Kick-off: worm robot for the FPGA course

Our club teaches open FPGA tools, and blinking lights no longer hold a class. We need a small modular worm robot: a short chain of powered hinges that crawls when a student's circuit sends it the right waves. We will build about ten a year. It must be cheap, because students will break some.

What it has to do:
- Crawl forwards and backwards along a line on a desk or a smooth floor, indoors, with a full stride in 2.5 s or less.
- Bend at least 80° each way at every hinge, so that students can try gaits of their own.
- Measure no more than 220 mm when straight, and weigh no more than 300 g with batteries.
- Survive a sideways push of 30 N at a hinge.
- Take its commands from the board we already own, the Icezum Alhambra: 69 x 53 mm, with 5 V signal pins, loaded and powered over USB. A hard-working motor must never restart that board.
- Carry its own motor supply, nominally 6 V, from batteries that any shop sells. One set should last an hour's lesson and be changed without tools. A supply connected backwards must do no harm.
- Have a switch on the robot that stops all motion.
- Accept further hinges later, in line or turned by a quarter, without changes to the pieces already made.
- Show children at a glance which end is the front.

The maker is our own workshop: desktop filament printing, soldering and hand tools. We have no machine tools. Volunteers do the assembly, so nothing should need filing to fit or support material picked out of it.

---

**How short a worm can crawl**

One hinge only opens and closes, so the robot would rock on the spot. Two parallel hinges moved out of phase make a travelling wave, and the sign of the phase sets the direction. I plan on a 45° sine at each hinge, 120° apart. A third hinge would smooth the gait, but a module of this size is 81 mm long and would take the robot far past 220 mm.

For the motor I size at the limits. If all 300 g stood on one end, about 55 mm from its hinge, that hinge would need 2.94 N x 0.055 m = 0.16 N m. A 9 g micro servo stalls at about that. A standard 40 g hobby servo stalls at 0.33 N m at 5 V and runs free at 270°/s. It takes pulses straight from a 5 V pin and carries its own gears, position sensor and motor driver, so I buy two.

The stride asks a peak speed of 2π x 45° / 2.5 s = 113°/s.

Each hinge is a fork swinging about a servo on a base. I could put both servos on the middle link, which would leave light ends. I prefer two equal modules facing the same way, with the batteries between them: the chain then repeats, and one fork and one base serve everywhere. The price is that wires must cross the rear hinge.

Every module ends in a 52 mm square plate, 3 mm thick, with four holes on a 30 mm square, so it joins in line or at a quarter turn. The holes are 3.6 mm for M3, because the pitch of two prints can differ by 0.3 mm. The price is a bearing ring only about 1 mm wide under each head.

**A hinge that closes without springing an ear**

Hanging the fork on the servo's shaft alone would put every knock on one small plain bush. I therefore unscrew the servo's bottom and fit a printed cover that carries a second pivot, in line with the shaft. A bracket round the servo would do the same, but its thickness would add to that of the servo's own bottom.

The shaft and a fixed pivot stub would both block the fork. Springing one 4 mm ear outwards by 4 mm to pass a stub strains its root by 3 x 4 x 4 / (2 x 37²) = 1.8 %, which is too much for printed layers. So the driven ear has a 6.5 mm slot that slides over the 5.9 mm spline, and the idle pivot is a loose 8 mm pin that goes in once the fork is on. An M2.5 screw clamps the pin to the cover, not to the ear, so the ear turns freely in an 8.4 mm bore. A round horn then joins spline and ear, with one screw on each side of the slot.

The ears decide the fork's strength. With 30 N on one ear at the axis, the weakest section is where the flare begins, 26 mm away and 26 x 4 mm: 30 x 26 / (26 x 4² / 6) = 11 MPa. At 3 mm thick it would be 20 MPa, too near the 25 MPa or so that I trust between layers.

The base holds the servo by two tabs, the servo's own and one on the cover, each bolted to a short wall. Walls set exactly to the distance between the tabs could need filing, so the servo's own tab is the datum and the cover's tab has 0.2 mm of play, closed by its screws. Nuts drop into slots in the walls, and the servo then roofs them.

All six printed designs are black PLA. At ten robots a year no mould pays. Each piece gets one flat face for the bed and nothing that needs support. Forks and bases print plate down, which puts the ears' layers across the bending load. A fork laid on its side would be stronger, but its upper ear would need support.

**Power on the worm, logic on the desk**

The controller is 69 mm long and would overhang a 52 mm plate by 17 mm. It also needs its USB cable. It stays on the desk, and a light lead brings two pulse lines and ground to the tail. The motors then share no supply with it.

Four alkaline cells in series give 6 V. AA cells side by side measure 58 mm, wider than the plates, and weigh about twice as much as AAA. I take AAA in a bought flat holder, 52 x 47.5 x 12 mm. It slides into a printed sleeve, 22 mm thick, that also joins the modules. Clear tape holds it in.

A stalled servo draws 1 A at 5 V, so it looks like 5 Ω. Half-used cells, at 5.2 V behind 1.5 Ω, give two stalled servos 5.2 x 2.5 / 4 = 3.25 V, or 0.21 N m each. A short on fresh cells, 6.2 V behind 1 Ω, could draw about 6 A. A resettable fuse that trips at 2.2 A therefore sits on the holder's plus rivet, ahead of the whole lead.

A 40 x 20 mm power board carries two servo headers and the sockets for cells and controller. The switch and two MOSFETs that also block a reversed supply belong on it too, but aren't in the model yet; only the switch's notch in the cup is. It sits in a printed cup on the tail plate. When the tail pitches more than about 53° to the floor, the cup touches before the plate's edge, so it is made solid and serves as the skid.

The front servo's lead arches over its servo, crosses the sleeve under the tape and has slack for the rear hinge at 90°. The rear lead's spare length goes once round the driven ear. The cell lead is tied to that ear before it crosses the hinge, so a pull does not reach the solder.

**Putting it together**

1. Melt the brass inserts into the sleeve, the covers and the tail base, then screw onto the sleeve the front base and the rear fork while both are empty.
2. Slide in the loaded holder, leads first.
3. Fit each cover to its centred servo, drop in the nuts, and bolt the servo's own tab, then the cover's.
4. Slide the head fork on; fit pin, horn and screws. Do the same where the tail enters the rear fork.
5. Mount the board and its cup, plug in and tie the leads, and tape them down.
6. Stick two toy eyes on the head plate.

For new cells, peel the tape and slide the holder out; the lead has 70 mm folded away for this. A further module goes on the tail plate once the cup's two screws are out.

**Against the brief**

- Length: met, 184 mm over the end plates and 199 mm over eyes and cup.
- Mass: met by estimate, about 240 g; servos, cells and holder make up 125 g of it.
- Bend: the printed pieces meet it, 90° each way, with the plates' inner corners still 16 mm apart. The servo's own travel isn't shown: it must be confirmed as at least 80° each way before we buy. With the tail fully raised, the rear fork's plate meets the loop of spare lead above the servo, which must fold aside: to be tested.
- Torque: the whole weight on the cup's edge, 53 mm from the hinge, asks at most 2.35 x 0.053 = 0.12 N m before friction, against a stall torque of 0.21 N m on half-used cells. A servo should not hold more than 0.11 N m for long, so that pose must be brief. Crawling both ways is to be tested.
- Stride: at 5 V and 0.12 N m the servo still turns at 270 x (1 - 0.12/0.33) = 172°/s, against 113. On tired cells, to be tested.
- 30 N push: to be tested. The ears bear it at 11 MPa, but the base, the horn's screws and the servo's shaft under end thrust are unproved. A hand's full force can still break an ear; a fork is cheap to reprint.
- Controller never restarts: met, by separate supplies.
- One hour on a set: to be tested, at about 0.4 A while crawling.
- Change without tools: met, but the tape is renewed each time.
- Reversed supply: to be blocked by the circuit, whose parts must first be placed on the board, then proved on the first one made.
- Stop switch: it is to cut both servos through the same circuit, also to be proved on the first board. There is no brake.
- Further hinges: met mechanically, open electrically. The board has only two servo headers, so a third servo needs another feed, and if the cup moves to a new tail plate its leads must be lengthened. To leave made pieces unchanged, the board needs a spare header, the controller's socket and lead a fourth pole for the third pulse, and the leads to the board plug-in extensions.
- Visible front: met by the eyes. They cover two bolt holes, and come off if a module is added there.
- No filing, no supports: no piece needs support; the fits are to be tried on the first prints.
- Cheap: not costed.

design.py (build123d, millimetres) builds the pieces and their assembly, and ends with product, the parts list, where each made piece names the folder of its shop programs. Its other words: bodies: what moves as one, the first standing still; joins: how the copies of a body hold; joints: a tree, each at 0 in the pose drawn; flexible: thin and springy; cables: drawn only; order: each copy with the way it comes from, and how far; show: about six seconds of the product at work; in_place: wound, tied or threaded where it sits; yearly: how many are made in a year; spec: the ratings, loads, sizes and flows of such a product; drives: what moves each axis; balances: it walks, flies, swims or balances. Part 1 of 2:

FILE: design.py
"""A worm robot of two printed hinge modules with a cell block between them.

Its controller is a stock Icezum Alhambra FPGA board, which stays on the desk; the robot's wiring ends at the socket for its lead.
The pieces of a module share one frame: the origin on the joint's axis, x toward the tail, y along the axis, z up.
"""
import math
from collections import namedtuple

from build123d import *


# Module face: modules join in line or turned by 90 degrees
SIDE = 52
PLATE_T = 3
PLATE_R = 3
BOLT_PITCH = 30
BOLT_HOLE = 3.6  # ISO 273 coarse for M3: all four screws go in although the pitch of two prints differs by 0.3
LEAD_IN = 0.4

# Fasteners
M3_HOLE = 3.2
M3_LYING_HOLE = 3.4  # printed on its side
M2_5_HOLE, M2_HOLE = 2.7, 2.4
M3_SINK, M3_SUNK_HEAD_D = 6.9, 6.72  # ISO 10642 M3
M3_INSERT_D, M2_5_INSERT_D = 4, 3.5  # brass heat-set inserts
NUT_AF, NUT_H = 5.5, 2.4  # ISO 4032 M3
SCREW_L, SLEEVE_SCREW_L = 8, 6
TAPPING_D, TAPPING_L, TAPPING_PILOT = 2.2, 6.5, 1.8

# Fork
FORK_L = 40  # axis to the outer face
EAR_R = 13
EAR_T = 4  # solid; an ear bears 40 N sideways at 0.6 of the strength between layers
EAR_FLARE_L = 11
EAR_ROOT_W = SIDE - 2 * PLATE_R
EAR_ROOT_CHAMFER = 1.5
EAR_GAP = 40
DRIVEN_EAR_Y = SIDE / 2 - EAR_T  # inner faces
IDLE_EAR_Y = DRIVEN_EAR_Y - EAR_GAP
WINDOW_W, WINDOW_H, WINDOW_R = 12, 22, 2
PIVOT_BORE = 8.4
SPLINE_SLOT = 6.5  # lets the fork slide over the spline
TIE_X, TIE_Z, TIE_PITCH, TIE_SLOT_L, TIE_SLOT_W = -33, -8, 5, 3.5, 2  # two slots in the driven ear for a cable tie

# Standard hobby servo, its bottom taken off
SERVO_L, SERVO_W = 40.4, 20
SERVO_NOSE = 10.1  # axis to the nearer end
SERVO_MID = SERVO_L / 2 - SERVO_NOSE
SERVO_END = SERVO_L - SERVO_NOSE
SERVO_FOOT_Y, SERVO_SEAM_Y, SERVO_SHOULDER_Y, SERVO_CAP_Y, SERVO_COLLAR_Y = -13, 8.5, 17.5, 20.3, 21.6
CAP_W, CAP_END, CAP_SLOPE, COLLAR_D = 17, 26, 2, 13
TAB_Y, TAB_T, TAB_SPAN, TAB_R, TAB_HOLE = 11, 2.5, 54.5, 1.5, 4.4
TAB_PITCH_X, TAB_PITCH_Z = 49.5, 10
TAB_BOLT_X = SERVO_MID + TAB_PITCH_X / 2
CASE_PITCH_X, CASE_PITCH_Z, CASE_THREAD_L, CASE_SCREW_L = 35.4, 15, 28, 28
GROMMET_L, GROMMET_T, GROMMET_W, GROMMET_Y = 2.5, 3, 6, -10.5
SPLINE_D, SPLINE_TEETH, SPLINE_TOOTH, SPLINE_TOP_Y, SPLINE_THREAD_L = 5.9, 25, 0.3, 26.5, 7
OUTPUT_SEAT = 3.5
HORN_D, HORN_T, HORN_HUB_D, HORN_HUB_L, HORN_BOLT_R = 21, 2, 9, 4, 8  # round horn on the driven ear
HORN_PAD = 0.5  # gives the horn's screws two diameters of thread
HORN_Y = SIDE / 2 + HORN_PAD
HUB_BORE = HORN_HUB_D + 0.3

# Servo cover and pivot pin
COVER_T, COVER_TAB_T, COVER_NOTCH = 4.5, 2, 4.9
COVER_FACE_Y = SERVO_FOOT_Y - COVER_T
PIN_D, PIN_SOCKET_D, PIN_SOCKET_DEPTH, PIN_CHAMFER = 8, 8.2, 1.5, 0.3
PIN_FACE_Y, PIN_SEAT_Y = IDLE_EAR_Y - EAR_T, COVER_FACE_Y + PIN_SOCKET_DEPTH
PIN_L = PIN_SEAT_Y - PIN_FACE_Y
PIN_RECESS_D, PIN_RECESS_DEPTH = 4.8, 2.5  # a black screw is sunk in the pin, which goes in last so that no ear is sprung open

# Servo base
BASE_L = 41  # axis to the outer face
BASE_IN = BASE_L - PLATE_T
WALL_TOP = SERVO_END + 0.3
WALL_H = BASE_IN - WALL_TOP
TAB_PLAY = 0.2
DRIVEN_WALL_Y, IDLE_WALL_Y = TAB_Y, SERVO_FOOT_Y + TAB_PLAY  # outer faces
WALL_WEB, NUT_SLOT_T, NUT_SLOT_W, NUT_LIP_T, NUT_WINDOW = 3, 2.7, 5.8, 1, 4.2  # each nut drops into a slot behind two lips
WALL_T = WALL_WEB + NUT_SLOT_T + NUT_LIP_T
DRIVEN_NUT_Y, IDLE_NUT_Y = DRIVEN_WALL_Y - WALL_WEB, IDLE_WALL_Y + WALL_WEB  # where the nuts bear
GUSSET_GAP, GUSSET_T, GUSSET_LIP, DRIVEN_GUSSET_Y = SERVO_W + 0.4, 1.8, 1, 7
HEAD_ROOM_D = 7  # lets a hexagon head turn beside a gusset
CARRIER_PITCH = 16  # two holes under the servo

# Battery sleeve and the 4 x AAA holder in it
SLEEVE_T, SLEEVE_SIDE, SLEEVE_R = 22, 53, 2.5
BAY_T, BAY_H = 14, 48
HOLDER_L, HOLDER_W, HOLDER_H, HOLDER_FLOOR, HOLDER_END = 52, 47.5, 12, 1.2, 1.5
CELL_D, CELL_L, CELL_PITCH, CELL_Z = 10.3, 44.3, 11.5, 6.4
CELL_YS = [(k - 1.5) * CELL_PITCH for k in range(4)]
CELL_WAYS = [1, -1, 1, -1]  # the end of the tray that each plus pole faces
CONTACT_T, CONTACT_PIP, CONTACT_L = 0.4, 0.7, 2.9  # the springs as the cells compress them; 5 long when free
CELL_TIP = HOLDER_L / 2 - HOLDER_END - CONTACT_T - CONTACT_PIP
RIVET_D, RIVET_HEAD, RIVET_HEAD_T = 2, 3.5, 0.4
RIVETS = [(1, CELL_YS[k]) for k in (0, 2, 3)] + [(-1, y) for y in CELL_YS]
STOP_T, STOP_LIP = SLEEVE_SIDE - HOLDER_L, 2
RIB_H, RIB_W, RIB_SETBACK, RIB_PLAY = 1.4, 2, 4, 0.2
RIB_Z = (BAY_H - RIB_W) / 2
HOLDER_BACK = BAY_T / 2 - RIB_H - RIB_PLAY
FUSE_L, FUSE_W, FUSE_T, FUSE_TAB_L, FUSE_TAB_W, FUSE_TAB_T = 18, 3.6, 1.2, 4, 2.4, 0.2  # strap fuse on the holder's far end
FUSE_Y, FUSE_Z = CELL_YS[-1] - FUSE_TAB_L - FUSE_L / 2, HOLDER_H - FUSE_W / 2
SPAN = BASE_L + SLEEVE_T + FORK_L  # between the axes

# Eyes and tape
EYE_D, EYE_BACK_T, EYE_H, EYE_FILM, PUPIL_D, PUPIL_T = 20, 0.6, 3.6, 0.2, 13, 0.4
EYE_Y, EYE_Z, PUPIL_DROP = 16, 13.5, 2.8
CORE_D = 1.3
TAPE_W, TAPE_T, TAPE_HUMP, TAPE_RAMP = 19, 0.1, CORE_D, 3.5
SLACK_Y, SLACK_Z = SLEEVE_SIDE / 2 + 1, 21  # the cell lead's slack lies under the tape on the far side
TIE_W, TIE_T, TIE_HEAD_L, TIE_HEAD_W, TIE_HEAD_H = 2.5, 1, 5, 4.7, 3.6
WRAP_X = 7
SLEEVE_LEAD_Y, HIP_LEAD_Y, NECK_LEAD_Y, POWER_LEAD_Y = -3.5, -11, -5, 0  # where the leads pass under the tapes

# Power board, shut in a carrier on the back of the tail plate
BOARD_W, BOARD_H, BOARD_T, BOARD_R, BOARD_PLAY = 40, 20, 1.6, 2, 0.4
BOARD_GAP, BOARD_ROOM = 2.6, 5.2  # toward the plate, and toward the carrier's floor
BOARD_SCREWS_AT = [(-10, -7), (10, -7)]
CARRIER_WALL, CARRIER_CHAMFER, CARRIER_BOSS_D, CARRIER_POST_D, CARRIER_RIB = 1.6, 0.5, 6, 5, 2
CARRIER_H = BOARD_GAP + BOARD_T + BOARD_ROOM + CARRIER_WALL
BOARD_NOTCH = CARRIER_BOSS_D + 0.6
HEADER_P, HEADER_PIN, HEADER_HOLE, HEADER_BACK, HEADER_OUT, HEADER_TAIL = 2.54, 0.64, 1.0, 1.5, 6, 3  # 2.54 mm servo header, angled
HEADERS_AT = [(15.9, -1.5), (7.2, -1.5)]  # neck, hip
PLUG_L, PLUG_GRIP = 14, 0.04  # a plug's spring contacts close this much tighter than the pins
Socket = namedtuple("Socket", "poles pitch pin hole width height back mouth")  # back and mouth count from the row of pins
EH = Socket(2, 2.5, 0.64, 1.0, 7.5, 4.2, 1.5, 6.7)  # EH 2.5 mm socket, side entry, for the cells
PH = Socket(3, 2, 0.5, 0.75, 7.9, 4.8, 1.35, 6.25)  # PH 2 mm socket, side entry, for the controller
SOCKET_WALL, SOCKET_FLOOR, SOCKET_KEY, PLUG_FLANGE = 0.5, 1.2, 1, 2
CELL_SOCKET_AT, CONTROL_SOCKET_AT = (-7.1, 5), (-15.9, 5)
SWITCH_AT, SWITCH_NOTCH = (-16.6, -3.2), 10  # the slide switch's knob stands out sideways through a notch

NECK, HIP, TRAVEL = 47, 54, 90
tail_edge = (Pos(SPAN, 0, 0) * Rot(0, HIP, 0) * Pos(BASE_L, 0, -SIDE / 2)).position
to_tab = Vector(SERVO_MID - TAB_SPAN / 2 + TAB_R, 0, TAB_R - SERVO_W / 2) - tail_edge
TILT = math.degrees(math.atan2(to_tab.Z, -to_tab.X) - math.asin(TAB_R / to_tab.length))
MIDDLE = Pos(0, 0, -(Rot(0, -TILT, 0) * Pos(tail_edge)).position.Z) * Rot(0, -TILT, 0)
HEAD = MIDDLE * Rot(0, NECK, 0)
REAR = MIDDLE * Pos(SPAN, 0, 0)
TAIL = REAR * Rot(0, HIP, 0)


def across(y):
    """The plane square to the joint's axis at y: its x and y are the module's x and z, and it faces -y."""
    return Plane.XZ.offset(-y)


def make_fork():
    inner = PLATE_T - FORK_L
    with BuildPart() as fork:
        with BuildSketch(Plane.YZ.offset(-FORK_L)):
            RectangleRounded(SIDE, SIDE, PLATE_R)
            RectangleRounded(WINDOW_W, WINDOW_H, WINDOW_R, mode=Mode.SUBTRACT)
            with GridLocations(BOLT_PITCH, BOLT_PITCH, 2, 2):
                Circle(BOLT_HOLE / 2, mode=Mode.SUBTRACT)
        extrude(amount=PLATE_T)
        with BuildSketch(across(IDLE_EAR_Y), across(DRIVEN_EAR_Y + EAR_T)):
            with BuildLine():
                Polyline((0, EAR_R), (inner + EAR_FLARE_L, EAR_R), (inner, EAR_ROOT_W / 2), (inner, -EAR_ROOT_W / 2), (inner + EAR_FLARE_L, -EAR_R), (0, -EAR_R))
                ThreePointArc((0, -EAR_R), (EAR_R, 0), (0, EAR_R))
            make_face()
        extrude(amount=EAR_T, dir=(0, -1, 0))
        with BuildSketch():  # strengthens each ear's root
            for y in (IDLE_EAR_Y - EAR_T, DRIVEN_EAR_Y):
                Polygon((inner, y), (inner, y - EAR_ROOT_CHAMFER), (inner + EAR_ROOT_CHAMFER, y), align=None)
        extrude(amount=EAR_ROOT_W / 2 - EAR_ROOT_CHAMFER, both=True)
        with BuildSketch(Plane.XZ.reverse().offset(SIDE / 2)):
            Circle(HORN_D / 2 + HORN_PAD)
        extrude(amount=HORN_PAD, taper=45)
        with Locations(across(IDLE_EAR_Y - EAR_T)):
            CounterSinkHole(PIVOT_BORE / 2, PIVOT_BORE / 2 + LEAD_IN, 2 * EAR_T, 90)
        with Locations(Plane.XZ.reverse().offset(HORN_Y)):
            CounterSinkHole(HUB_BORE / 2, HUB_BORE / 2 + LEAD_IN, 2 * EAR_T, 90)
        with BuildSketch(across(HORN_Y)):
            Rectangle(EAR_R, SPLINE_SLOT, align=(Align.MIN, Align.CENTER))
            with Locations((EAR_R, 0)):  # the slot's lead-in
                RegularPolygon(SPLINE_SLOT / 2 + 1.5, 4)
            with GridLocations(0, 2 * HORN_BOLT_R, 1, 2):
                Circle(TAPPING_PILOT / 2)
            with Locations((TIE_X, TIE_Z)):
                with GridLocations(0, TIE_PITCH, 1, 2):
                    Rectangle(TIE_SLOT_L, TIE_SLOT_W)
        extrude(amount=HORN_PAD + EAR_T, mode=Mode.SUBTRACT)
    return fork.part


def make_servo_base():
    idle_in, driven_in = IDLE_WALL_Y + WALL_T, DRIVEN_WALL_Y - WALL_T
    bolts = [(TAB_BOLT_X, side * TAB_PITCH_Z / 2) for side in (-1, 1)]
    slots = (DRIVEN_NUT_Y, IDLE_NUT_Y + NUT_SLOT_T)
    with BuildPart() as base:
        with BuildSketch(Plane.YZ.offset(BASE_IN)):
            RectangleRounded(SIDE, SIDE, PLATE_R)
            with GridLocations(BOLT_PITCH, BOLT_PITCH, 2, 2):
                Circle(BOLT_HOLE / 2, mode=Mode.SUBTRACT)
            with GridLocations(0, CARRIER_PITCH, 1, 2):
                Circle(M3_INSERT_D / 2, mode=Mode.SUBTRACT)
        extrude(amount=PLATE_T)
        with BuildSketch():  # a wall for the cover's tab and one for the servo's
            with Locations((WALL_TOP, IDLE_WALL_Y), (WALL_TOP, driven_in)):
                Rectangle(WALL_H, WALL_T, align=Align.MIN)
        extrude(amount=GUSSET_GAP / 2, both=True)
        leads = [e for e in base.edges().filter_by(Axis.Z) if abs(e.center().X - WALL_TOP) < 0.01 and round(e.center().Y, 2) in (IDLE_WALL_Y, DRIVEN_WALL_Y)]
        chamfer(leads, LEAD_IN)
        with BuildSketch(Plane.XY.offset(GUSSET_GAP / 2), Plane.XY.offset(-GUSSET_GAP / 2 - GUSSET_T)):  # 45 degree gussets
            low, top = IDLE_WALL_Y - GUSSET_LIP, DRIVEN_WALL_Y + GUSSET_LIP
            Polygon((WALL_TOP, low), (BASE_IN, low - WALL_H), (BASE_IN, idle_in + WALL_H), (WALL_TOP, idle_in), align=None)
            Polygon((WALL_TOP, DRIVEN_GUSSET_Y), (BASE_IN, DRIVEN_GUSSET_Y), (BASE_IN, top + WALL_H), (WALL_TOP, top), align=None)
        extrude(amount=GUSSET_T)
        with BuildSketch(Plane.YZ.offset(WALL_TOP)):
            with GridLocations(BOLT_PITCH, BOLT_PITCH, 2, 2):
                Circle(HEAD_ROOM_D / 2)
        extrude(amount=WALL_H, mode=Mode.SUBTRACT)
        with BuildSketch(across(DRIVEN_WALL_Y)):
            with Locations(*bolts):
                Circle(M3_LYING_HOLE / 2)
        extrude(amount=DRIVEN_WALL_Y - IDLE_WALL_Y, mode=Mode.SUBTRACT)
        with BuildSketch(*[across(y) for y in slots]):  # nut slots: open at the walls' tops until the servo roofs them
            with Locations(*bolts):
                RegularPolygon(NUT_SLOT_W / 2, 6, major_radius=False)
                Rectangle(WALL_H, NUT_SLOT_W, align=(Align.MAX, Align.CENTER))
            with Locations(*[(WALL_TOP, z) for _, z in bolts]):
                Trapezoid(NUT_SLOT_W + 2 * LEAD_IN, LEAD_IN, 45, rotation=-90, align=(Align.CENTER, Align.MIN))
        extrude(amount=NUT_SLOT_T, mode=Mode.SUBTRACT)
        with BuildSketch(across(DRIVEN_NUT_Y)):  # windows between the lips, for the screws' ends
            with Locations(*bolts):
                Circle(NUT_WINDOW / 2)
                Rectangle(WALL_H, NUT_WINDOW, align=(Align.MAX, Align.CENTER))
        extrude(amount=DRIVEN_NUT_Y - IDLE_NUT_Y, mode=Mode.SUBTRACT)
    return base.part


def make_servo_cover():
    """Takes the place of the servo's bottom: it carries the idle pivot and gives the servo a second foot."""
    with BuildPart() as cover:
        with BuildSketch(across(SERVO_FOOT_Y)):
            with Locations((SERVO_MID, 0)):
                RectangleRounded(TAB_SPAN, SERVO_W, TAB_R)
                with GridLocations(TAB_PITCH_X, TAB_PITCH_Z, 2, 2):
                    Circle(M3_HOLE / 2, mode=Mode.SUBTRACT)
                with GridLocations(CASE_PITCH_X, CASE_PITCH_Z, 2, 2):
                    Circle(M2_HOLE / 2, mode=Mode.SUBTRACT)
        extrude(amount=COVER_TAB_T)
        with BuildSketch(across(SERVO_FOOT_Y - COVER_TAB_T)):
            with Locations((SERVO_MID, 0)):
                Rectangle(SERVO_L, SERVO_W)
                with GridLocations(SERVO_L, SERVO_W, 2, 2):  # room for the case screws' heads
                    RectangleRounded(2 * COVER_NOTCH, 2 * COVER_NOTCH, TAB_R, mode=Mode.SUBTRACT)
        extrude(amount=COVER_T - COVER_TAB_T)
        with Locations(across(COVER_FACE_Y)):
            CounterBoreHole(M2_5_INSERT_D / 2, PIN_SOCKET_D / 2, PIN_SOCKET_DEPTH)
        chamfer(cover.faces().sort_by(Axis.Y)[0].inner_wires()[0].edges(), PIN_CHAMFER)
    return cover.part


def make_pivot_pin():
    """Goes through the idle ear into the cover's socket once the fork is on; its screw clamps it to the socket's floor. Its outer end lies on z = 0."""
    with BuildPart() as pin:
        with BuildSketch():
            Circle(PIN_D / 2)
        extrude(amount=PIN_L)
        chamfer(pin.edges().filter_by(GeomType.CIRCLE), PIN_CHAMFER)
        with Locations(Plane.XY.reverse()):
            CounterBoreHole(M2_5_HOLE / 2, PIN_RECESS_D / 2, PIN_RECESS_DEPTH)
    return pin.part


def make_battery_sleeve():
    """About its own middle; the holder slides in from -y."""
    with BuildPart() as sleeve:
        with BuildSketch(across(SLEEVE_SIDE / 2)):
            RectangleRounded(SLEEVE_T, SLEEVE_SIDE, SLEEVE_R)
            Rectangle(BAY_T, BAY_H - 2 * STOP_LIP, mode=Mode.SUBTRACT)
        extrude(amount=SLEEVE_SIDE)
        with BuildSketch(across(SLEEVE_SIDE / 2 - STOP_T)):
            Rectangle(BAY_T, BAY_H)
        extrude(amount=HOLDER_L, mode=Mode.SUBTRACT)
        chamfer(sleeve.faces().sort_by(Axis.Y)[0].inner_wires()[0].edges(), LEAD_IN)
        with BuildSketch(Plane.XY.offset(RIB_Z), Plane.XY.offset(-RIB_Z)):  # ramped ribs keep the holder off the rear screws' tips
            mouth, wall, crest = RIB_SETBACK - SLEEVE_SIDE / 2, BAY_T / 2, BAY_T / 2 - RIB_H
            Polygon((wall, mouth), (wall, SLEEVE_SIDE / 2), (crest, SLEEVE_SIDE / 2), (crest, mouth + RIB_SETBACK), align=None)
        extrude(amount=RIB_W / 2, both=True)
        with BuildSketch(Plane.YZ):  # an insert is melted into each hole from outside
            with GridLocations(BOLT_PITCH, BOLT_PITCH, 2, 2):
                Circle(M3_INSERT_D / 2)
        extrude(amount=SLEEVE_T, both=True, mode=Mode.SUBTRACT)
    return sleeve.part


def make_board_carrier():
    """A cup whose rim stands on the tail plate, z = 0. It guards the board and its plugs, and is the tail's skid at steep angles."""
    inner_w, inner_h, inner_r = BOARD_W + 2 * BOARD_PLAY, BOARD_H + 2 * BOARD_PLAY, BOARD_R + BOARD_PLAY
    seat, depth = BOARD_GAP + BOARD_T, CARRIER_H - CARRIER_WALL
    with BuildPart() as carrier:
        with BuildSketch():
            RectangleRounded(inner_w + 2 * CARRIER_WALL, inner_h + 2 * CARRIER_WALL, inner_r + CARRIER_WALL)
        extrude(amount=CARRIER_H)
        chamfer(carrier.edges().group_by(Axis.Z)[-1], CARRIER_CHAMFER)
        with BuildSketch():
            RectangleRounded(inner_w, inner_h, inner_r)
            with Locations((0, inner_h / 2)):  # the plugs come in from above
                Rectangle(2 * inner_w, 2 * inner_r)
            with Locations((-inner_w / 2, SWITCH_AT[1])):
                Rectangle(4 * CARRIER_WALL, SWITCH_NOTCH)
        extrude(amount=depth, mode=Mode.SUBTRACT)
        with BuildSketch():  # bosses for the two screws, each webbed to the rim
            with PolarLocations(CARRIER_PITCH / 2, 2, start_angle=90):
                Circle(CARRIER_BOSS_D / 2)
                Rectangle((inner_h - CARRIER_PITCH) / 2 + CARRIER_WALL, CARRIER_BOSS_D, align=(Align.MIN, Align.CENTER))
        extrude(amount=depth)
        with BuildSketch(Plane.XY.offset(seat)):  # the board lies on a rib and two posts
            Rectangle(CARRIER_RIB, CARRIER_PITCH)
            with Locations(*BOARD_SCREWS_AT):
                Circle(CARRIER_POST_D / 2)
                Rectangle(CARRIER_POST_D, inner_h / 2 + BOARD_SCREWS_AT[0][1], align=(Align.CENTER, Align.MAX))
        extrude(amount=BOARD_ROOM)
        with Locations(*[Plane((x, y, seat), z_dir=(0, 0, -1)) for x, y in BOARD_SCREWS_AT]):
            CounterSinkHole(TAPPING_PILOT / 2, TAPPING_PILOT / 2 + LEAD_IN, BOARD_ROOM, 90)
        with Locations((0, 0, CARRIER_H)):
            with GridLocations(0, CARRIER_PITCH, 1, 2):
                CounterSinkHole(M3_HOLE / 2, M3_SINK / 2, CARRIER_H, 90)
    return carrier.part


def make_power_board():
    """The bare board, on which the cells' supply and the controller's pulses meet the servo leads."""
    with BuildPart() as board:
        with BuildSketch():
            RectangleRounded(BOARD_W, BOARD_H, BOARD_R)
            with GridLocations(0, BOARD_H, 1, 2):  # notches for the carrier's bosses
                SlotCenterToCenter(BOARD_H - CARRIER_PITCH, BOARD_NOTCH, rotation=90, mode=Mode.SUBTRACT)
            with Locations(*BOARD_SCREWS_AT):
                Circle(M2_HOLE / 2, mode=Mode.SUBTRACT)
            with Locations(*HEADERS_AT):
                with GridLocations(HEADER_P, 0, 3, 1):
                    Circle(HEADER_HOLE / 2, mode=Mode.SUBTRACT)
            for at, socket in ((CELL_SOCKET_AT, EH), (CONTROL_SOCKET_AT, PH)):
                with Locations(at):
                    with GridLocations(socket.pitch, 0, socket.poles, 1):
                        Circle(socket.hole / 2, mode=Mode.SUBTRACT)
        extrude(amount=BOARD_T)
    return board.part


# Bought units

def make_servo_case():
    with BuildPart() as case:
        with BuildSketch(across(SERVO_SHOULDER_Y)):
            with Locations((SERVO_MID, 0)):
                RectangleRounded(SERVO_L, SERVO_W, 1)
        extrude(amount=SERVO_SHOULDER_Y - SERVO_FOOT_Y)
        with BuildSketch(across(SERVO_SEAM_Y)):  # seam between the gear cap and the middle case
            with Locations((SERVO_MID, 0)):
                Rectangle(SERVO_L + 1, SERVO_W + 1)
                RectangleRounded(SERVO_L - 0.5, SERVO_W - 0.5, 1, mode=Mode.SUBTRACT)
        extrude(amount=0.25, mode=Mode.SUBTRACT)
        with BuildSketch():  # raised gear cover
            Polygon((0, SERVO_SHOULDER_Y), (CAP_END, SERVO_SHOULDER_Y), (CAP_END - CAP_SLOPE, SERVO_CAP_Y), (0, SERVO_CAP_Y), align=None)
        extrude(amount=CAP_W / 2, both=True)
        for d, top in ((CAP_W, SERVO_CAP_Y), (COLLAR_D, SERVO_COLLAR_Y)):
            with BuildSketch(across(top)):
                Circle(d / 2)
            extrude(amount=top - SERVO_SHOULDER_Y)
        with BuildSketch(across(TAB_Y + TAB_T)):  # mounting tabs: 49.5 x 10 hole pattern of the standard servo
            with Locations((SERVO_MID, 0)):
                RectangleRounded(TAB_SPAN, SERVO_W, TAB_R)
                with GridLocations(TAB_PITCH_X, TAB_PITCH_Z, 2, 2):
                    Circle(TAB_HOLE / 2, mode=Mode.SUBTRACT)
                with GridLocations(TAB_SPAN, TAB_PITCH_Z, 2, 2):
                    Rectangle(TAB_HOLE, TAB_HOLE / 2, mode=Mode.SUBTRACT)
        extrude(amount=TAB_T)
        with BuildSketch():  # a rib on each tab
            with Locations((SERVO_MID, TAB_Y + TAB_T)):
                Polygon((-TAB_SPAN / 2, 0), (TAB_SPAN / 2, 0), (SERVO_L / 2, 2), (-SERVO_L / 2, 2), align=None)
        extrude(amount=0.75, both=True)
        with Locations((-SERVO_NOSE - GROMMET_L / 2, GROMMET_Y, 0)):
            Box(GROMMET_L, GROMMET_T, GROMMET_W)
        with BuildSketch(across(SERVO_COLLAR_Y)):
            Circle(SPLINE_D / 2 + 0.05)
        extrude(amount=OUTPUT_SEAT, mode=Mode.SUBTRACT)
        with Locations(across(SERVO_FOOT_Y) * Pos(SERVO_MID, 0)):
            with GridLocations(CASE_PITCH_X, CASE_PITCH_Z, 2, 2):
                Hole(1, CASE_THREAD_L)
    return case.part


def spline(play=0.0):
    """The section of the 25-tooth servo spline."""
    radii = [SPLINE_D / 2 + play, SPLINE_D / 2 + play - SPLINE_TOOTH] * SPLINE_TEETH
    with BuildSketch() as section:
        Polygon(*[(r * math.cos(k * math.pi / SPLINE_TEETH), r * math.sin(k * math.pi / SPLINE_TEETH)) for k, r in enumerate(radii)], align=None)
    return section.sketch


def make_servo_output():
    with BuildPart() as output:
        with BuildSketch(across(DRIVEN_EAR_Y)):
            Circle(SPLINE_D / 2)
        extrude(amount=DRIVEN_EAR_Y - SERVO_COLLAR_Y + OUTPUT_SEAT)
        extrude(across(SPLINE_TOP_Y) * spline(), amount=SPLINE_TOP_Y - DRIVEN_EAR_Y, dir=(0, -1, 0))
        with BuildSketch(across(SPLINE_TOP_Y)):
            Circle(1.5)
        extrude(amount=SPLINE_THREAD_L, mode=Mode.SUBTRACT)
    return output.part


def make_servo_horn():
    with BuildPart() as horn:
        with BuildSketch(across(HORN_Y)):
            Circle(HORN_HUB_D / 2)
        extrude(amount=HORN_HUB_L)
        with BuildSketch(across(HORN_Y + HORN_T)):
            Circle(HORN_D / 2)
            Circle(M3_HOLE / 2, mode=Mode.SUBTRACT)
            with PolarLocations(HORN_BOLT_R, 4):
                Circle(M2_HOLE / 2, mode=Mode.SUBTRACT)
        extrude(amount=HORN_T)
        extrude(across(SPLINE_TOP_Y) * spline(0.02), amount=SPLINE_TOP_Y - DRIVEN_EAR_Y, dir=(0, -1, 0), mode=Mode.SUBTRACT)
    return horn.part


def rivet_places():
    return [Plane((end * HOLDER_L / 2, y, CELL_Z), z_dir=(-end, 0, 0)) for end, y in RIVETS]


def make_holder_rivets():
    with BuildPart() as rivets:
        for d, length in ((RIVET_HEAD, RIVET_HEAD_T), (RIVET_D, HOLDER_END + CONTACT_T)):
            with BuildSketch(*rivet_places()):
                Circle(d / 2)
                Circle(RIVET_D / 4, mode=Mode.SUBTRACT)
            extrude(amount=length)
    return rivets.part


def make_holder_tray():
    """Its underside on z = 0, the cells along x, the leads at -x."""
    with BuildPart() as tray:
        with BuildSketch():
            RectangleRounded(HOLDER_L, HOLDER_W, 1)
        extrude(amount=HOLDER_H)
        with BuildSketch(Plane.XY.offset(HOLDER_FLOOR)):
            Rectangle(HOLDER_L - 2 * HOLDER_END, 4 * CELL_PITCH - 0.7)
        extrude(amount=HOLDER_H, mode=Mode.SUBTRACT)
        with BuildSketch(Plane.XY.offset(HOLDER_FLOOR)):  # low ribs part the cells
            with GridLocations(0, CELL_PITCH, 1, 3):
                Rectangle(HOLDER_L - 2 * HOLDER_END, 1.2)
        extrude(amount=3)
        with Locations((0, 0, HOLDER_H)):  # room for fingers
            Box(HOLDER_L / 2, 2 * HOLDER_W, HOLDER_H, mode=Mode.SUBTRACT)
        for d, length in ((RIVET_HEAD, RIVET_HEAD_T), (RIVET_D, HOLDER_END)):
            with BuildSketch(*rivet_places()):
                Circle(d / 2)
            extrude(amount=length, mode=Mode.SUBTRACT)
    return tray.part


def make_holder_contacts():
    wall = HOLDER_L / 2 - HOLDER_END
    coil = Helix(pitch=CONTACT_L / 3, height=CONTACT_L, radius=0.3 * CELL_D, cone_angle=-25)
    with BuildPart() as spring:
        with BuildSketch(Plane(coil @ 0, z_dir=coil % 0)):
            Circle(0.35)
        sweep(path=coil, is_frenet=True)
    with BuildPart() as contacts:
        with Locations(*[(end * (wall - CONTACT_T / 2), y, CELL_Z) for y in CELL_YS for end in (-1, 1)]):
            Box(CONTACT_T, 0.8 * CELL_D, 0.7 * CELL_D)
        with Locations(*[(end * (wall - CONTACT_T / 2), y, CELL_Z) for end, y in ((1, -CELL_PITCH), (-1, 0), (1, CELL_PITCH))]):  # links put the cells in series
            Box(CONTACT_T, CELL_PITCH, 2)
        with BuildSketch(*rivet_places()):
            Circle(RIVET_D / 2)
        extrude(amount=HOLDER_END + CONTACT_T, mode=Mode.SUBTRACT)
        with Locations(*[Location((way * (CELL_TIP + CONTACT_PIP / 2), y, CELL_Z), (0, 90, 0)) for y, way in zip(CELL_YS, CELL_WAYS)]):
            Cylinder(0.16 * CELL_D, CONTACT_PIP)
        with Locations(*[Location((-way * (wall - 0.5), y, CELL_Z), (0, 90 * way, 0)) for y, way in zip(CELL_YS, CELL_WAYS)]):
            add(spring.part)
    return contacts.part


def make_fuse():
    """In the holder's frame: a sleeved strap beside the rivets, with one tab on the plus rivet and one for the red lead."""
    with BuildPart() as fuse:
        with BuildSketch(Plane.YZ.offset(-HOLDER_L / 2)):
            with Locations((FUSE_Y, FUSE_Z)):
                Rectangle(FUSE_L + 2 * FUSE_TAB_L, FUSE_TAB_W)
            with Locations((CELL_YS[-1], (FUSE_Z + CELL_Z) / 2)):
                Rectangle(FUSE_TAB_W, FUSE_Z - CELL_Z + FUSE_TAB_W)
        extrude(amount=-FUSE_TAB_T)
        with BuildSketch(Plane.YZ.offset(-HOLDER_L / 2)):
            with Locations((FUSE_Y, FUSE_Z)):
                RectangleRounded(FUSE_L, FUSE_W, 0.5)
        extrude(amount=-FUSE_T)
    return fuse.part


def make_cable_tie():
    """Through the driven ear's slots and round the cell lead, with its head inside the fork."""
    inside, outside, span = DRIVEN_EAR_Y, DRIVEN_EAR_Y + EAR_T + CORE_D, TIE_PITCH - TIE_SLOT_W
    with BuildPart() as tie:
        with BuildSketch(Plane.YZ.offset(TIE_X)):
            with Locations(((inside + outside) / 2, TIE_Z)):
                RectangleRounded(outside - inside + 2 * TIE_T, span + 2 * TIE_T, TIE_T)
                Rectangle(outside - inside, span, mode=Mode.SUBTRACT)
        extrude(amount=TIE_W / 2, both=True)
        with BuildSketch(across(inside)):
            with Locations((TIE_X, TIE_Z)):
                RectangleRounded(TIE_HEAD_W, TIE_HEAD_L, TIE_T)
        extrude(amount=TIE_HEAD_H)
    return tie.part


def make_cell():
    """IEC LR03, the plus pole up."""
    with BuildPart() as cell:
        Cylinder(CELL_D / 2, CELL_L - 1.2, align=(Align.CENTER, Align.CENTER, Align.MIN))
        chamfer(cell.edges().filter_by(GeomType.CIRCLE), 0.4)
        Cylinder(1.85, CELL_L, align=(Align.CENTER, Align.CENTER, Align.MIN))
    return cell.part


def make_eye_back():
    with BuildPart() as back:
        with BuildSketch():
            Circle(EYE_D / 2)
        extrude(amount=EYE_BACK_T)
    return back.part


def make_eye_pupil():
    with BuildPart() as pupil:
        with BuildSketch(Plane.XY.offset(EYE_BACK_T)):
            with Locations((0, -PUPIL_DROP)):
                Circle(PUPIL_D / 2)
        extrude(amount=PUPIL_T)
    return pupil.part


def make_eye_dome():
    with BuildPart() as dome:
        for film, mode in ((0, Mode.ADD), (EYE_FILM, Mode.SUBTRACT)):
            r, top = PUPIL_D / 2 + PUPIL_DROP + EYE_FILM - film, EYE_H - film
            with BuildSketch(Plane.XZ):
                with BuildLine():
                    Polyline((0, top), (0, EYE_BACK_T), (r, EYE_BACK_T), (r, top - 1.8))
                    TangentArc((r, top - 1.8), (r - 1, top - 0.6), tangent=(0, 1))
                    TangentArc((0, top), (r - 1, top - 0.6), tangent=(1, 0))
                make_face()
            revolve(axis=Axis.Z, mode=mode)
    return dome.part


def hump(y0, y1, z):
    """Where tape on the face at z rises over the leads between y0 and y1."""
    return [(y1 + TAPE_RAMP, z), (y1, z + TAPE_HUMP), (y0, z + TAPE_HUMP), (y0 - TAPE_RAMP, z)]


def make_sleeve_tape():
    """Holds the front lead on the sleeve and the holder in it; on the far side it covers the terminals, the fuse and the cell lead's slack."""
    half, over = SLEEVE_SIDE / 2, SLACK_Y + CORE_D / 2
    far_side = [(half, -half), (half, -SLACK_Z - TAPE_RAMP), (over, -SLACK_Z), (over, SLACK_Z), (half, SLACK_Z + TAPE_RAMP), (half, half)]
    outline = [(-half, -half), *far_side, *hump(SLEEVE_LEAD_Y - 2 * CORE_D, SLEEVE_LEAD_Y + 2 * CORE_D, half), (-half, half)]
    with BuildPart() as tape:
        with BuildSketch(Plane.YZ):
            Polygon(*outline, align=None)
            offset(amount=TAPE_T)
            Polygon(*outline, align=None, mode=Mode.SUBTRACT)
            with Locations((half, 0)):  # it ends halfway down the near side, and at the far side's lower edge
                Rectangle(2 * SLEEVE_SIDE, SLEEVE_SIDE, align=Align.MAX, mode=Mode.SUBTRACT)
            with Locations((half, -half)):
                Rectangle(2, 1, align=(Align.CENTER, Align.MAX), mode=Mode.SUBTRACT)
        extrude(amount=TAPE_W / 2, both=True)
    return tape.part


def make_servo_tape():
    """One turn round the rear servo binds the leads to it."""
    half = SERVO_W / 2
    outline = [(COVER_FACE_Y, -half), (SERVO_SHOULDER_Y, -half), (SERVO_CAP_Y, -CAP_W / 2), (SERVO_CAP_Y, CAP_W / 2), (SERVO_SHOULDER_Y, half),
               *hump(HIP_LEAD_Y - 2 * CORE_D, POWER_LEAD_Y + 1.5 * CORE_D, half), (COVER_FACE_Y, half)]
    with BuildPart() as tape:
        with BuildSketch(Plane.YZ.offset(WRAP_X)):
            Polygon(*outline, align=None)
            offset(amount=TAPE_T)
            Polygon(*outline, align=None, mode=Mode.SUBTRACT)
        extrude(amount=TAPE_W)
    return tape.part


def along_board(y, z):
    """The plane square to a plug's way at y, about the height z over the board; it faces +y, where the plug comes from."""
    return Plane((0, y, z), x_dir=(-1, 0, 0), z_dir=(0, 1, 0))


def angled_pins(poles, pitch, pin, height, length):
    """Square pins that rise from the board, whose top is z = 0, and turn toward +y."""
    with BuildPart() as pins:
        with GridLocations(pitch, 0, poles, 1):
            with Locations((0, -pin / 2, height + pin / 2)):
                Box(pin, pin, HEADER_TAIL + height + pin / 2, align=(Align.CENTER, Align.MIN, Align.MAX))
                Box(pin, length + pin / 2, pin, align=(Align.CENTER, Align.MIN, Align.MAX))
    return pins.part


def make_header_pins():
    return angled_pins(3, HEADER_P, HEADER_PIN, HEADER_P / 2, HEADER_BACK + HEADER_P + HEADER_OUT)


def make_header_bar():
    with BuildPart() as bar:
        with BuildSketch(along_board(HEADER_BACK, HEADER_P / 2)):
            Rectangle(3 * HEADER_P, HEADER_P)
            with GridLocations(HEADER_P, 0, 3, 1):
                Rectangle(HEADER_PIN, HEADER_PIN, mode=Mode.SUBTRACT)
        extrude(amount=HEADER_P)
    return bar.part


def make_servo_plug():
    seat = along_board(HEADER_BACK + HEADER_P, HEADER_P / 2)
    with BuildPart() as plug:
        with BuildSketch(seat) as section:
            Rectangle(3 * HEADER_P + 0.2, HEADER_P)
            chamfer(section.vertices().group_by(Axis.Y)[0], 0.6)  # the bevels show which way round it goes
        extrude(amount=PLUG_L)
        with BuildSketch(seat):
            with GridLocations(HEADER_P, 0, 3, 1):
                Rectangle(HEADER_PIN - PLUG_GRIP, HEADER_PIN - PLUG_GRIP)
        extrude(amount=HEADER_OUT + 1, mode=Mode.SUBTRACT)
    return plug.part


def board_socket(size):
    with BuildPart() as socket:
        with BuildSketch(along_board(-size.back, size.height / 2)):
            Rectangle(size.width, size.height)
        extrude(amount=size.back + size.mouth)
        with BuildSketch(along_board(SOCKET_FLOOR, size.height / 2)):
            Rectangle(size.width - 2 * SOCKET_WALL, size.height - 2 * SOCKET_WALL)
            Rectangle(SOCKET_KEY, size.height / 2, align=(Align.CENTER, Align.MIN))  # keyway
        extrude(amount=size.mouth, mode=Mode.SUBTRACT)
        add(angled_pins(size.poles, size.pitch, size.pin, size.height / 2, size.mouth - 1))
    return socket.part


def make_battery_socket():
    return board_socket(EH)


def make_control_socket():
    return board_socket(PH)


def make_battery_plug():
    with BuildPart() as plug:
        with BuildSketch(along_board(SOCKET_FLOOR, EH.height / 2)):
            Rectangle(EH.width - 2 * SOCKET_WALL, EH.height - 2 * SOCKET_WALL)
            Rectangle(SOCKET_KEY - 0.1, EH.height / 2, align=(Align.CENTER, Align.MIN))  # key
            with GridLocations(EH.pitch, 0, EH.poles, 1):
                Rectangle(EH.pin - PLUG_GRIP, EH.pin - PLUG_GRIP, mode=Mode.SUBTRACT)
        extrude(amount=EH.mouth - SOCKET_FLOOR)
        with BuildSketch(along_board(EH.mouth, EH.height / 2)):
            Rectangle(EH.width, EH.height)
        extrude(amount=PLUG_FLANGE)
    return plug.part


# Standard parts

def shank_and_recess(d, length, head_d, head_h, point, crossed):
    """The shank of a screw, and the slot or cross that is cut from its head."""
    with BuildPart() as shank:
        Cylinder(d / 2, length, align=(Align.CENTER, Align.CENTER, Align.MAX))
        chamfer(shank.edges().sort_by(Axis.Z)[0], point)
    with BuildPart() as recess:
        with Locations((0, 0, head_h)):
            Box(head_d * (0.5 if crossed else 1), d * (0.2 if crossed else 0.3), head_h)
            if crossed:
                Box(d * 0.2, head_d * 0.5, head_h)
    return shank.part, recess.part


def pan_screw(d, length, head_d, head_h, point, crossed=True):
    shank, recess = shank_and_recess(d, length, head_d, head_h, point, crossed)
    with BuildPart() as screw:
        Cylinder(head_d / 2, head_h, align=(Align.CENTER, Align.CENTER, Align.MIN))
        fillet(screw.edges().sort_by(Axis.Z)[-1], head_h * 0.55)
        add(shank)
        add(recess, mode=Mode.SUBTRACT)
    return screw.part


def make_screw():
    """ISO 1580 M3 x 8, slotted."""
    return pan_screw(3, SCREW_L, 5.6, 1.8, 0.35, crossed=False)


def make_case_screw():
    return pan_screw(2, CASE_SCREW_L, 3.5, 1.3, 0.25)


def make_tapping_screw():
    return pan_screw(TAPPING_D, TAPPING_L, 4.2, 1.8, 0.9)


def make_sleeve_screw():
    shank, recess = shank_and_recess(3, SLEEVE_SCREW_L, NUT_AF, NUT_H, 0.35, crossed=True)
    with BuildPart() as screw:
        with BuildSketch():
            RegularPolygon(NUT_AF / 2, 6, major_radius=False)
        extrude(amount=NUT_H)
        add(shank)
        add(recess, mode=Mode.SUBTRACT)
    return screw.part


def make_carrier_screw():
    """ISO 10642 M3 x 16."""
    with BuildPart() as screw:
        with BuildSketch(Plane.XZ):
            Polygon((0, 0), (0, -16), (1.2, -16), (1.5, -15.7), (1.5, 1.5 - M3_SUNK_HEAD_D / 2), (M3_SUNK_HEAD_D / 2, 0), align=None)
        revolve(axis=Axis.Z)
        with BuildSketch():
            RegularPolygon(1, 6, major_radius=False)
        extrude(amount=-1.1, mode=Mode.SUBTRACT)
    return screw.part


def make_pivot_screw():
    """ISO 4762 M2.5 x 6."""
    with BuildPart() as screw:
        with BuildSketch(Plane.XZ):
            Polygon((0, 2.5), (0, -6), (0.95, -6), (1.25, -5.7), (1.25, 0), (2.25, 0), (2.25, 2.25), (2, 2.5), align=None)
        revolve(axis=Axis.Z)
        with BuildSketch(Plane.XY.offset(2.5)):
            RegularPolygon(1, 6, major_radius=False)
        extrude(amount=-1.3, mode=Mode.SUBTRACT)
    return screw.part


def heat_set_insert(thread, d, length):
    with BuildPart() as insert:
        with BuildSketch():
            Circle(d / 2)
            Circle(thread / 2, mode=Mode.SUBTRACT)
        extrude(amount=-length)
    return insert.part


def make_sleeve_insert():
    return heat_set_insert(3, M3_INSERT_D, (SLEEVE_T - BAY_T) / 2)


def make_carrier_insert():
    return heat_set_insert(3, M3_INSERT_D, PLATE_T)


def make_pivot_insert():
    return heat_set_insert(2.5, M2_5_INSERT_D, COVER_T - PIN_SOCKET_DEPTH)


def make_nut():
    with BuildPart() as nut:
        with BuildSketch():
            RegularPolygon(NUT_AF / 2, 6, major_radius=False)
            Circle(1.5, mode=Mode.SUBTRACT)
        extrude(amount=NUT_H)
    return nut.part


# Places

X, Y, Z = Vector(1, 0, 0), Vector(0, 1, 0), Vector(0, 0, 1)


def facing(x, y, z, up, right=Z):
    return Plane((x, y, z), x_dir=right, z_dir=up).location

SLEEVE = MIDDLE * Pos(BASE_L + SLEEVE_T / 2, 0, 0)
HOLDER = SLEEVE * facing(HOLDER_BACK, -STOP_T / 2, 0, -X, -Y)
CARRIER = TAIL * facing(BASE_L, 0, 0, X, Y)
BOARD = CARRIER * Pos(0, 0, BOARD_GAP)
HEADERS = [BOARD * Pos(x, y, BOARD_T) for x, y in HEADERS_AT]
CELL_SOCKET, CONTROL_SOCKET = (BOARD * Pos(x, y, BOARD_T) for x, y in (CELL_SOCKET_AT, CONTROL_SOCKET_AT))
EYES = [HEAD * facing(-FORK_L, side * EYE_Y, EYE_Z, -X, -Y) for side in (-1, 1)]
BASES, FORKS = (MIDDLE, TAIL), (HEAD, REAR)
PAIR = (-0.5, 0.5)
CORNERS = [(a, b) for a in PAIR for b in PAIR]
SINK = (M3_SINK - M3_SUNK_HEAD_D) / 2  # a countersunk head lies this far under the face

if __name__ == "__main__":
    fork, base, cover, pin = make_fork(), make_servo_base(), make_servo_cover(), make_pivot_pin()
    case, output, horn, cell = make_servo_case(), make_servo_output(), make_servo_horn(), make_cell()
    screw, case_screw, tapping_screw = make_screw(), make_case_screw(), make_tapping_screw()
    sleeve_screw, carrier_screw, nut = make_sleeve_screw(), make_carrier_screw(), make_nut()
    pivot_screw, pivot_insert, sleeve_insert, carrier_insert = make_pivot_screw(), make_pivot_insert(), make_sleeve_insert(), make_carrier_insert()
    eye_back, eye_pupil, eye_dome = make_eye_back(), make_eye_pupil(), make_eye_dome()
    header_bar, header_pins, servo_plug = make_header_bar(), make_header_pins(), make_servo_plug()
    assembly = Compound(children=[
        SLEEVE * make_battery_sleeve(),  # Battery sleeve-1
        *[at * base for at in BASES],  # Servo base
        *[at * fork for at in FORKS],  # Fork
        *[at * case for at in BASES],  # Servo case
        *[at * output for at in FORKS],  # Servo output
        *[at * horn for at in FORKS],  # Servo horn
        *[at * cover for at in BASES],  # Servo cover
        *[at * facing(0, PIN_FACE_Y, 0, Y) * pin for at in BASES],  # Pivot pin
        *[at * facing(0, PIN_FACE_Y + PIN_RECESS_DEPTH, 0, -Y) * pivot_screw for at in BASES],  # Pivot screw
        *[at * facing(0, PIN_SEAT_Y, 0, -Y) * pivot_insert for at in BASES],  # Pivot insert
        *[at * facing(SERVO_MID + a * CASE_PITCH_X, SERVO_FOOT_Y - COVER_TAB_T, b * CASE_PITCH_Z, -Y) * case_screw for at in BASES for a, b in CORNERS],  # Case screw
        *[at * facing(TAB_BOLT_X, y, a * TAB_PITCH_Z, up) * screw for at in BASES for y, up in ((SERVO_FOOT_Y - COVER_TAB_T, -Y), (TAB_Y + TAB_T, Y)) for a in PAIR],  # Screw
        *[at * facing(TAB_BOLT_X, y, a * TAB_PITCH_Z, up, X) * nut for at in BASES for y, up in ((IDLE_NUT_Y, Y), (DRIVEN_NUT_Y, -Y)) for a in PAIR],  # Nut
        *[at * facing(0, HORN_Y + HORN_T, 2 * a * HORN_BOLT_R, Y) * tapping_screw for at in FORKS for a in PAIR],  # Tapping screw
        *[SLEEVE * facing(end * SLEEVE_T / 2, a * BOLT_PITCH, b * BOLT_PITCH, end * X) * sleeve_insert for end in (-1, 1) for a, b in CORNERS],  # Sleeve insert
        *[MIDDLE * facing(BASE_IN, a * BOLT_PITCH, b * BOLT_PITCH, -X, Y) * sleeve_screw for a, b in CORNERS],  # Sleeve screw
        *[REAR * facing(PLATE_T - FORK_L, a * BOLT_PITCH, b * BOLT_PITCH, X) * screw for a, b in CORNERS],  # Screw
        *[at * facing(0, HORN_Y + HORN_T, 0, Y) * screw for at in FORKS],  # Screw
        HOLDER * make_holder_tray(),  # Holder tray-1
        HOLDER * make_holder_contacts(),  # Holder contacts-1
        HOLDER * make_holder_rivets(),  # Holder rivets-1
        HOLDER * make_fuse(),  # Fuse-1
        REAR * make_cable_tie(),  # Cable tie-1
        *[HOLDER * facing(way * (CELL_TIP - CELL_L), y, CELL_Z, way * X) * cell for y, way in zip(CELL_YS, CELL_WAYS)],  # Cell
        CARRIER * make_board_carrier(),  # Board carrier-1
        *[CARRIER * Pos(0, a * CARRIER_PITCH, CARRIER_H - SINK) * carrier_screw for a in PAIR],  # Carrier screw
        *[CARRIER * Pos(0, a * CARRIER_PITCH, 0) * carrier_insert for a in PAIR],  # Carrier insert
        BOARD * make_power_board(),  # Power board-1
        *[BOARD * facing(x, y, 0, -Z, X) * tapping_screw for x, y in BOARD_SCREWS_AT],  # Tapping screw
        *[at * header_bar for at in HEADERS],  # Header bar
        *[at * header_pins for at in HEADERS],  # Header pins
        *[at * servo_plug for at in HEADERS],  # Servo plug
        CELL_SOCKET * make_battery_socket(),  # Battery socket-1
        CELL_SOCKET * make_battery_plug(),  # Battery plug-1
        CONTROL_SOCKET * make_control_socket(),  # Control socket-1
        *[at * eye_back for at in EYES],  # Eye back
        *[at * eye_pupil for at in EYES],  # Eye pupil
        *[at * eye_dome for at in EYES],  # Eye dome
        SLEEVE * make_sleeve_tape(),  # Sleeve tape-1
        TAIL * make_servo_tape(),  # Servo tape-1
    ])


# The product

def point(frame, x=0, y=0, z=0):
    return [round(v, 3) for v in (frame * Pos(x, y, z)).position]


def way(frame, vector):
    return [round(v, 5) for v in (frame * Pos(vector)).position - frame.position]


def copies(name, *numbers):
    return [f"{name}-{n}" for n in numbers]


def put(names, frame, vector, travel):
    return {"put": names, "from": way(frame, vector), "travel": travel}


def servo_steps(n):
    """Builds servo n with its cover, and bolts it to its base, which lies on its plate: the nuts drop into their slots, and the datum side is tightened first."""
    at, k = BASES[n - 1], 4 * (n - 1)
    return [
        put(copies("Nut", *range(k + 1, k + 5)), at, -X, 20),
        {"group": f"cover {n}", "steps": [{"put": [f"Servo cover-{n}"]}, put([f"Pivot insert-{n}"], at, -Y, 20)]},
        {"group": f"servo {n}", "steps": [
            {"put": [f"Servo case-{n}", f"Servo output-{n}"]},
            put([f"@cover {n}"], at, -Y, 20),
            put(copies("Case screw", *range(k + 1, k + 5)), at, -Y, 35)]},
        put([f"@servo {n}"], at, -X, 30),
        put(copies("Screw", k + 3, k + 4), at, Y, 25),
        put(copies("Screw", k + 1, k + 2), at, -Y, 25)]


def pivot_steps(n):
    """Closes joint n: the pin on the idle side, then the horn on the driven one, with the servo set to the joint's angle."""
    at = FORKS[n - 1]
    return [
        put([f"Pivot pin-{n}"], at, -Y, 20),
        put([f"Pivot screw-{n}"], at, -Y, 20),
        put([f"Servo horn-{n}"], at, Y, 20),
        put(copies("Tapping screw", 2 * n - 1, 2 * n), at, Y, 20),
        put([f"Screw-{12 + n}"], at, Y, 20)]


def lead(colours, *stations):
    """The cores of a flat lead, side by side. A station is a link, a point on it, the way across the lead and, where it is held, the way along."""
    centres = [Vector(point(frame, *at)) for frame, at, *_ in stations]
    cores = [{"d": CORE_D, "finish": f"{colour} pvc", "through": []} for colour in colours]
    for k, (frame, _, side, *held) in enumerate(stations):
        steps = [(b - a).normalized() for a, b in zip(centres, centres[1:])][max(k - 1, 0):k + 1]
        along = Vector(way(frame, held[0])) if held else (steps[0] + steps[-1]).normalized()
        side = Vector(way(frame, side))
        side = (side - along * side.dot(along)).normalized()
        for n, core in enumerate(cores):
            at = centres[k] + side * CORE_D * (n - (len(cores) - 1) / 2)
            core["through"].append(["tail" if frame is TAIL else "middle", [round(v, 2) for v in at], [round(v, 3) for v in along]])
    return cores


def under_the_tape(y):
    """A lead's stations at both edges of the rear servo's tape."""
    return [(TAIL, (x, y, SERVO_W / 2 + TAPE_HUMP / 2), -Y, X) for x in (WRAP_X, WRAP_X + TAPE_W)]


def into_plug(at, top, height):
    """A lead's last station: down into the plug whose socket stands at that place on the board."""
    return TAIL, (BASE_L + BOARD_GAP + BOARD_T + height, at[0], at[1] + top), -Y, -Z


SERVO_CORES = ("white", "#c0283c", "black")  # signal, supply, ground
GROMMET = (-SERVO_NOSE - GROMMET_L, GROMMET_Y, 0)
ON_SLEEVE = SLEEVE_SIDE / 2 + TAPE_HUMP / 2
PLUG_TOP = HEADER_BACK + HEADER_P + PLUG_L
TERMINAL_Y = SLEEVE_SIDE / 2 - STOP_T

# The front lead arches over its servo, crosses the sleeve under the tape, and arches again, with slack for the tail at 90 degrees down.
neck_lead = lead(
    SERVO_CORES,
    (MIDDLE, GROMMET, Z, -X), (MIDDLE, (-17.5, -6, 2), Z - Y), (MIDDLE, (-16.5, -3, 9), -Y), (MIDDLE, (-9, -2, 13), -Y), (MIDDLE, (9.5, 1, 18.5), -Y),
    (MIDDLE, (27.5, -1, 25), -Y), (MIDDLE, (BASE_L, SLEEVE_LEAD_Y, ON_SLEEVE), -Y, X), (MIDDLE, (BASE_L + SLEEVE_T, SLEEVE_LEAD_Y, ON_SLEEVE), -Y, X),
    (REAR, (-28, -10.5, 32), -Y), (REAR, (-16, -16.5, 35.5), -Y), (REAR, (-4, -14, 28), -Y), (TAIL, (-7, -7.5, 13.5), -Y),
    *under_the_tape(NECK_LEAD_Y), (TAIL, (32, -2.5, 15.5), -Y), (TAIL, (34, 4, 25), -Y), (TAIL, (40, 11, 30), -Y, X + Y / 2), (TAIL, (45.5, 15, 24), -Y),
    into_plug(HEADERS_AT[0], PLUG_TOP, HEADER_P / 2))
# The rear lead's spare length goes once round the driven ear, clear of the servo's tabs, and stands in a loop above the servo.
hip_lead = lead(
    SERVO_CORES,
    (TAIL, GROMMET, -Z, -X), (TAIL, (-17.5, -5, -1), -Z), (REAR, (-19, 4.5, 4), -X), (REAR, (-22, 13.5, -8), -X), (REAR, (-18, 24, -16), -X, Y),
    (REAR, (-16, 29, -6), -X), (REAR, (-12.5, 29, 10), -X), (REAR, (-8.5, 24, 15.6), -X), (TAIL, (-19.5, 12, 6), -Z), (TAIL, (-17.5, 3, 8), -Z), (TAIL, (-12.5, 2, 14), -Y),
    (TAIL, (-7.5, 2.5, 21), X - Y), (TAIL, (-0.5, 2, 32), X), (TAIL, (4, -5.5, 39), X), (TAIL, (2.5, -14, 33), X), (TAIL, (0, -14.5, 19), X - Y),
    *under_the_tape(HIP_LEAD_Y), (TAIL, (32, -8.5, 15.5), -Y), (TAIL, (34, -1, 27), -Y), (TAIL, (40.5, 4, 34), -Y, X + Y / 2), (TAIL, (46, 7, 27.5), -Y),
    into_plug(HEADERS_AT[1], PLUG_TOP, HEADER_P / 2))
# The cell lead is tied to the driven ear before it crosses the hip; the 70 mm up to the tie, which let the holder slide out, lie folded under the sleeve's tape
ON_EAR = DRIVEN_EAR_Y + EAR_T + CORE_D / 2
power_leads = lead(
    ("black", "#c0283c"),
    (SLEEVE, (-4.6, SLACK_Y, 0), -X, Z), (SLEEVE, (-4.6, SLACK_Y, 14), -X, Z), (SLEEVE, (0.4, SLACK_Y, 19), Z, X), (SLEEVE, (5.4, SLACK_Y, 14), X, -Z),
    (SLEEVE, (5.4, SLACK_Y, TIE_Z + 5), X, -Z), (SLEEVE, (10.4, SLACK_Y, TIE_Z), Z, X),
    (REAR, (TIE_X - TIE_W, ON_EAR, TIE_Z), Z, X), (REAR, (TIE_X + TIE_W, ON_EAR, TIE_Z), Z, X), (REAR, (-25.5, 27.5, -2), -X, Z), (REAR, (-23.5, 28, 11), -X + Z),
    (REAR, (-14.5, 26, 17), Z - Y), (REAR, (-3, 23, 18.5), -X - Y), (TAIL, (-5, 16, 14), -X - Y),
    (TAIL, (-1, 9, 17.5), -X), (TAIL, (-0.5, 2.5, 16.5), -Y - X),
    *under_the_tape(POWER_LEAD_Y), (TAIL, (34, 3, 14), -Y), (TAIL, (36, 4, 23), -Y, Z), (TAIL, (40.5, 1.5, 28.5), -Y, X - Y / 2),
    (TAIL, (44.5, -2, 26), -X, (X - Y - 1.5 * Z).normalized()), (TAIL, (46.5, -5, 21), Y - X / 2, (X - 2 * Y - 5 * Z).normalized()))
# Behind the tail plate the pair makes a half turn: black is crimped into the plug's pole 1, ground, and red into pole 2, BAT
for core, pole in zip(power_leads, PAIR):
    core["through"].append(["tail", point(CELL_SOCKET, pole * EH.pitch, EH.mouth + PLUG_FLANGE, EH.height / 2), way(CELL_SOCKET, -Y)])
MINUS_RIVET = (HOLDER_BACK - CELL_Z, TERMINAL_Y + CORE_D / 2, CELL_YS[0])
FUSE_TAB = (HOLDER_BACK - FUSE_Z, TERMINAL_Y + CORE_D / 2 + FUSE_TAB_T, FUSE_Y - FUSE_L / 2 - FUSE_TAB_L)
for core, at, along in zip(power_leads, (MINUS_RIVET, FUSE_TAB), (Z, Z + Y / 2)):  # where black and red are soldered
    core["through"].insert(0, ["middle", point(SLEEVE, *at), way(SLEEVE, along.normalized())])


def gait(step):
    phase = 30 * (step + 1)
    neck, hip = (GAIT_AMPLITUDE * math.cos(math.radians(angle)) for angle in (phase, phase + GAIT_LEAD))
    return {"neck": round(neck - NECK, 1), "hip": round(-hip - HIP, 1)}


GAIT_AMPLITUDE, GAIT_LEAD = 45, 120
SERVO = "hobby servo standard 40 g, S3003 class, plastic gears, 0.4 N m at 6 V"
HOLDER_NAME = "flat cell holder 4 x AAA with riveted contacts and leads, 6 V"
HEADER_NAME = "servo header, 3 pins at 2.54 mm, angled, 3 A"
EYE = "self-adhesive wiggle eye 20 mm"
TAPE = "clear adhesive tape 19 mm"
PRINTED = ("Fork", "Servo base", "Servo cover", "Pivot pin", "Battery sleeve", "Board carrier")

product = {
    "name": "Modular worm robot",
    "yearly": 10,
    "pieces": {
        **{name: {"folder": name.lower().replace(" ", "_"), "material": "PLA", "finish": "black plastic"} for name in PRINTED},
        "Power board": {"folder": "power_board", "material": "FR4", "finish": "blue plastic"},  # the colour is solder mask
        "Servo case": {"bought": SERVO, "material": "PBT", "finish": "black plastic", "grams": 33,
                       "threads": [{"male": False, "d": 2, "pitch": 0.4, "from": [SERVO_MID + a * CASE_PITCH_X, SERVO_FOOT_Y, b * CASE_PITCH_Z],
                                    "to": [SERVO_MID + a * CASE_PITCH_X, SERVO_FOOT_Y + CASE_THREAD_L, b * CASE_PITCH_Z]} for a, b in CORNERS]},
        "Servo output": {"bought": SERVO, "material": "acetal (POM)", "finish": "white plastic", "grams": 1.2,
                         "threads": [{"male": False, "d": 3, "pitch": 0.5, "from": [0, SPLINE_TOP_Y, 0], "to": [0, SPLINE_TOP_Y - SPLINE_THREAD_L, 0]}]},
        "Servo horn": {"bought": "round servo horn 21 mm, 25-tooth spline", "material": "acetal (POM)", "finish": "black plastic", "grams": 1.1},
        "Holder tray": {"bought": HOLDER_NAME, "material": "PP", "finish": "black plastic", "grams": 8.6},
        "Holder contacts": {"bought": HOLDER_NAME, "material": "spring steel, nickel plated", "finish": "nickel", "grams": 1.5, "flexible": True},
        "Holder rivets": {"bought": HOLDER_NAME, "material": "brass", "finish": "brass", "grams": 0.4},
        "Fuse": {"bought": "resettable strap fuse (PTC), sleeved, 15 V, holds 1.1 A, trips at 2.2 A", "material": "nickel", "finish": "yellow plastic", "grams": 0.2},
        "Cable tie": {"bought": "cable tie 2.5 x 100, nylon, 80 N", "material": "pa66", "finish": "black plastic", "grams": 0.1, "flexible": True},
        "Cell": {"bought": "CELL AAA", "grams": 11.5},
        "Header bar": {"bought": HEADER_NAME, "material": "PBT-GF30", "finish": "black plastic", "grams": 0.06},
        "Header pins": {"bought": HEADER_NAME, "material": "brass, gold flash", "finish": "gold", "grams": 0.16},
        "Servo plug": {"bought": "servo plug 3-pole, 2.54 mm pitch, 3 A", "material": "PA6", "finish": "black plastic", "grams": 0.5},
        "Battery socket": {"bought": "EH board socket 2-pole, 2.5 mm pitch, side entry, 3 A", "material": "PA6, tinned brass pins", "finish": "white plastic", "grams": 0.2},
        "Control socket": {"bought": "PH board socket 3-pole, 2 mm pitch, side entry, 2 A", "material": "PA6, tinned brass pins", "finish": "white plastic", "grams": 0.2},
        "Battery plug": {"bought": "EH plug 2-pole, 2.5 mm pitch, 3 A", "material": "PA6", "finish": "white plastic", "grams": 0.15},
        "Eye back": {"bought": EYE, "material": "PS", "finish": "white plastic", "grams": 0.2},
        "Eye pupil": {"bought": EYE, "material": "PS", "finish": "#2a1c18 plastic", "grams": 0.06},
        "Eye dome": {"bought": EYE, "material": "PET", "finish": "clear", "grams": 0.1},
        "Sleeve tape": {"bought": TAPE + ", 135 long", "material": "PET film", "finish": "clear", "grams": 0.25, "flexible": True},
        "Servo tape": {"bought": TAPE + ", 115 long", "material": "PET film", "finish": "clear", "grams": 0.2, "flexible": True},
        "Screw": {"bought": "slotted pan head screw M3 x 8, ISO 1580", "material": "steel", "finish": "zinc steel", "grams": 0.7,
                  "threads": [{"male": True, "d": 3, "pitch": 0.5, "from": [0, 0, 0], "to": [0, 0, -SCREW_L]}]},
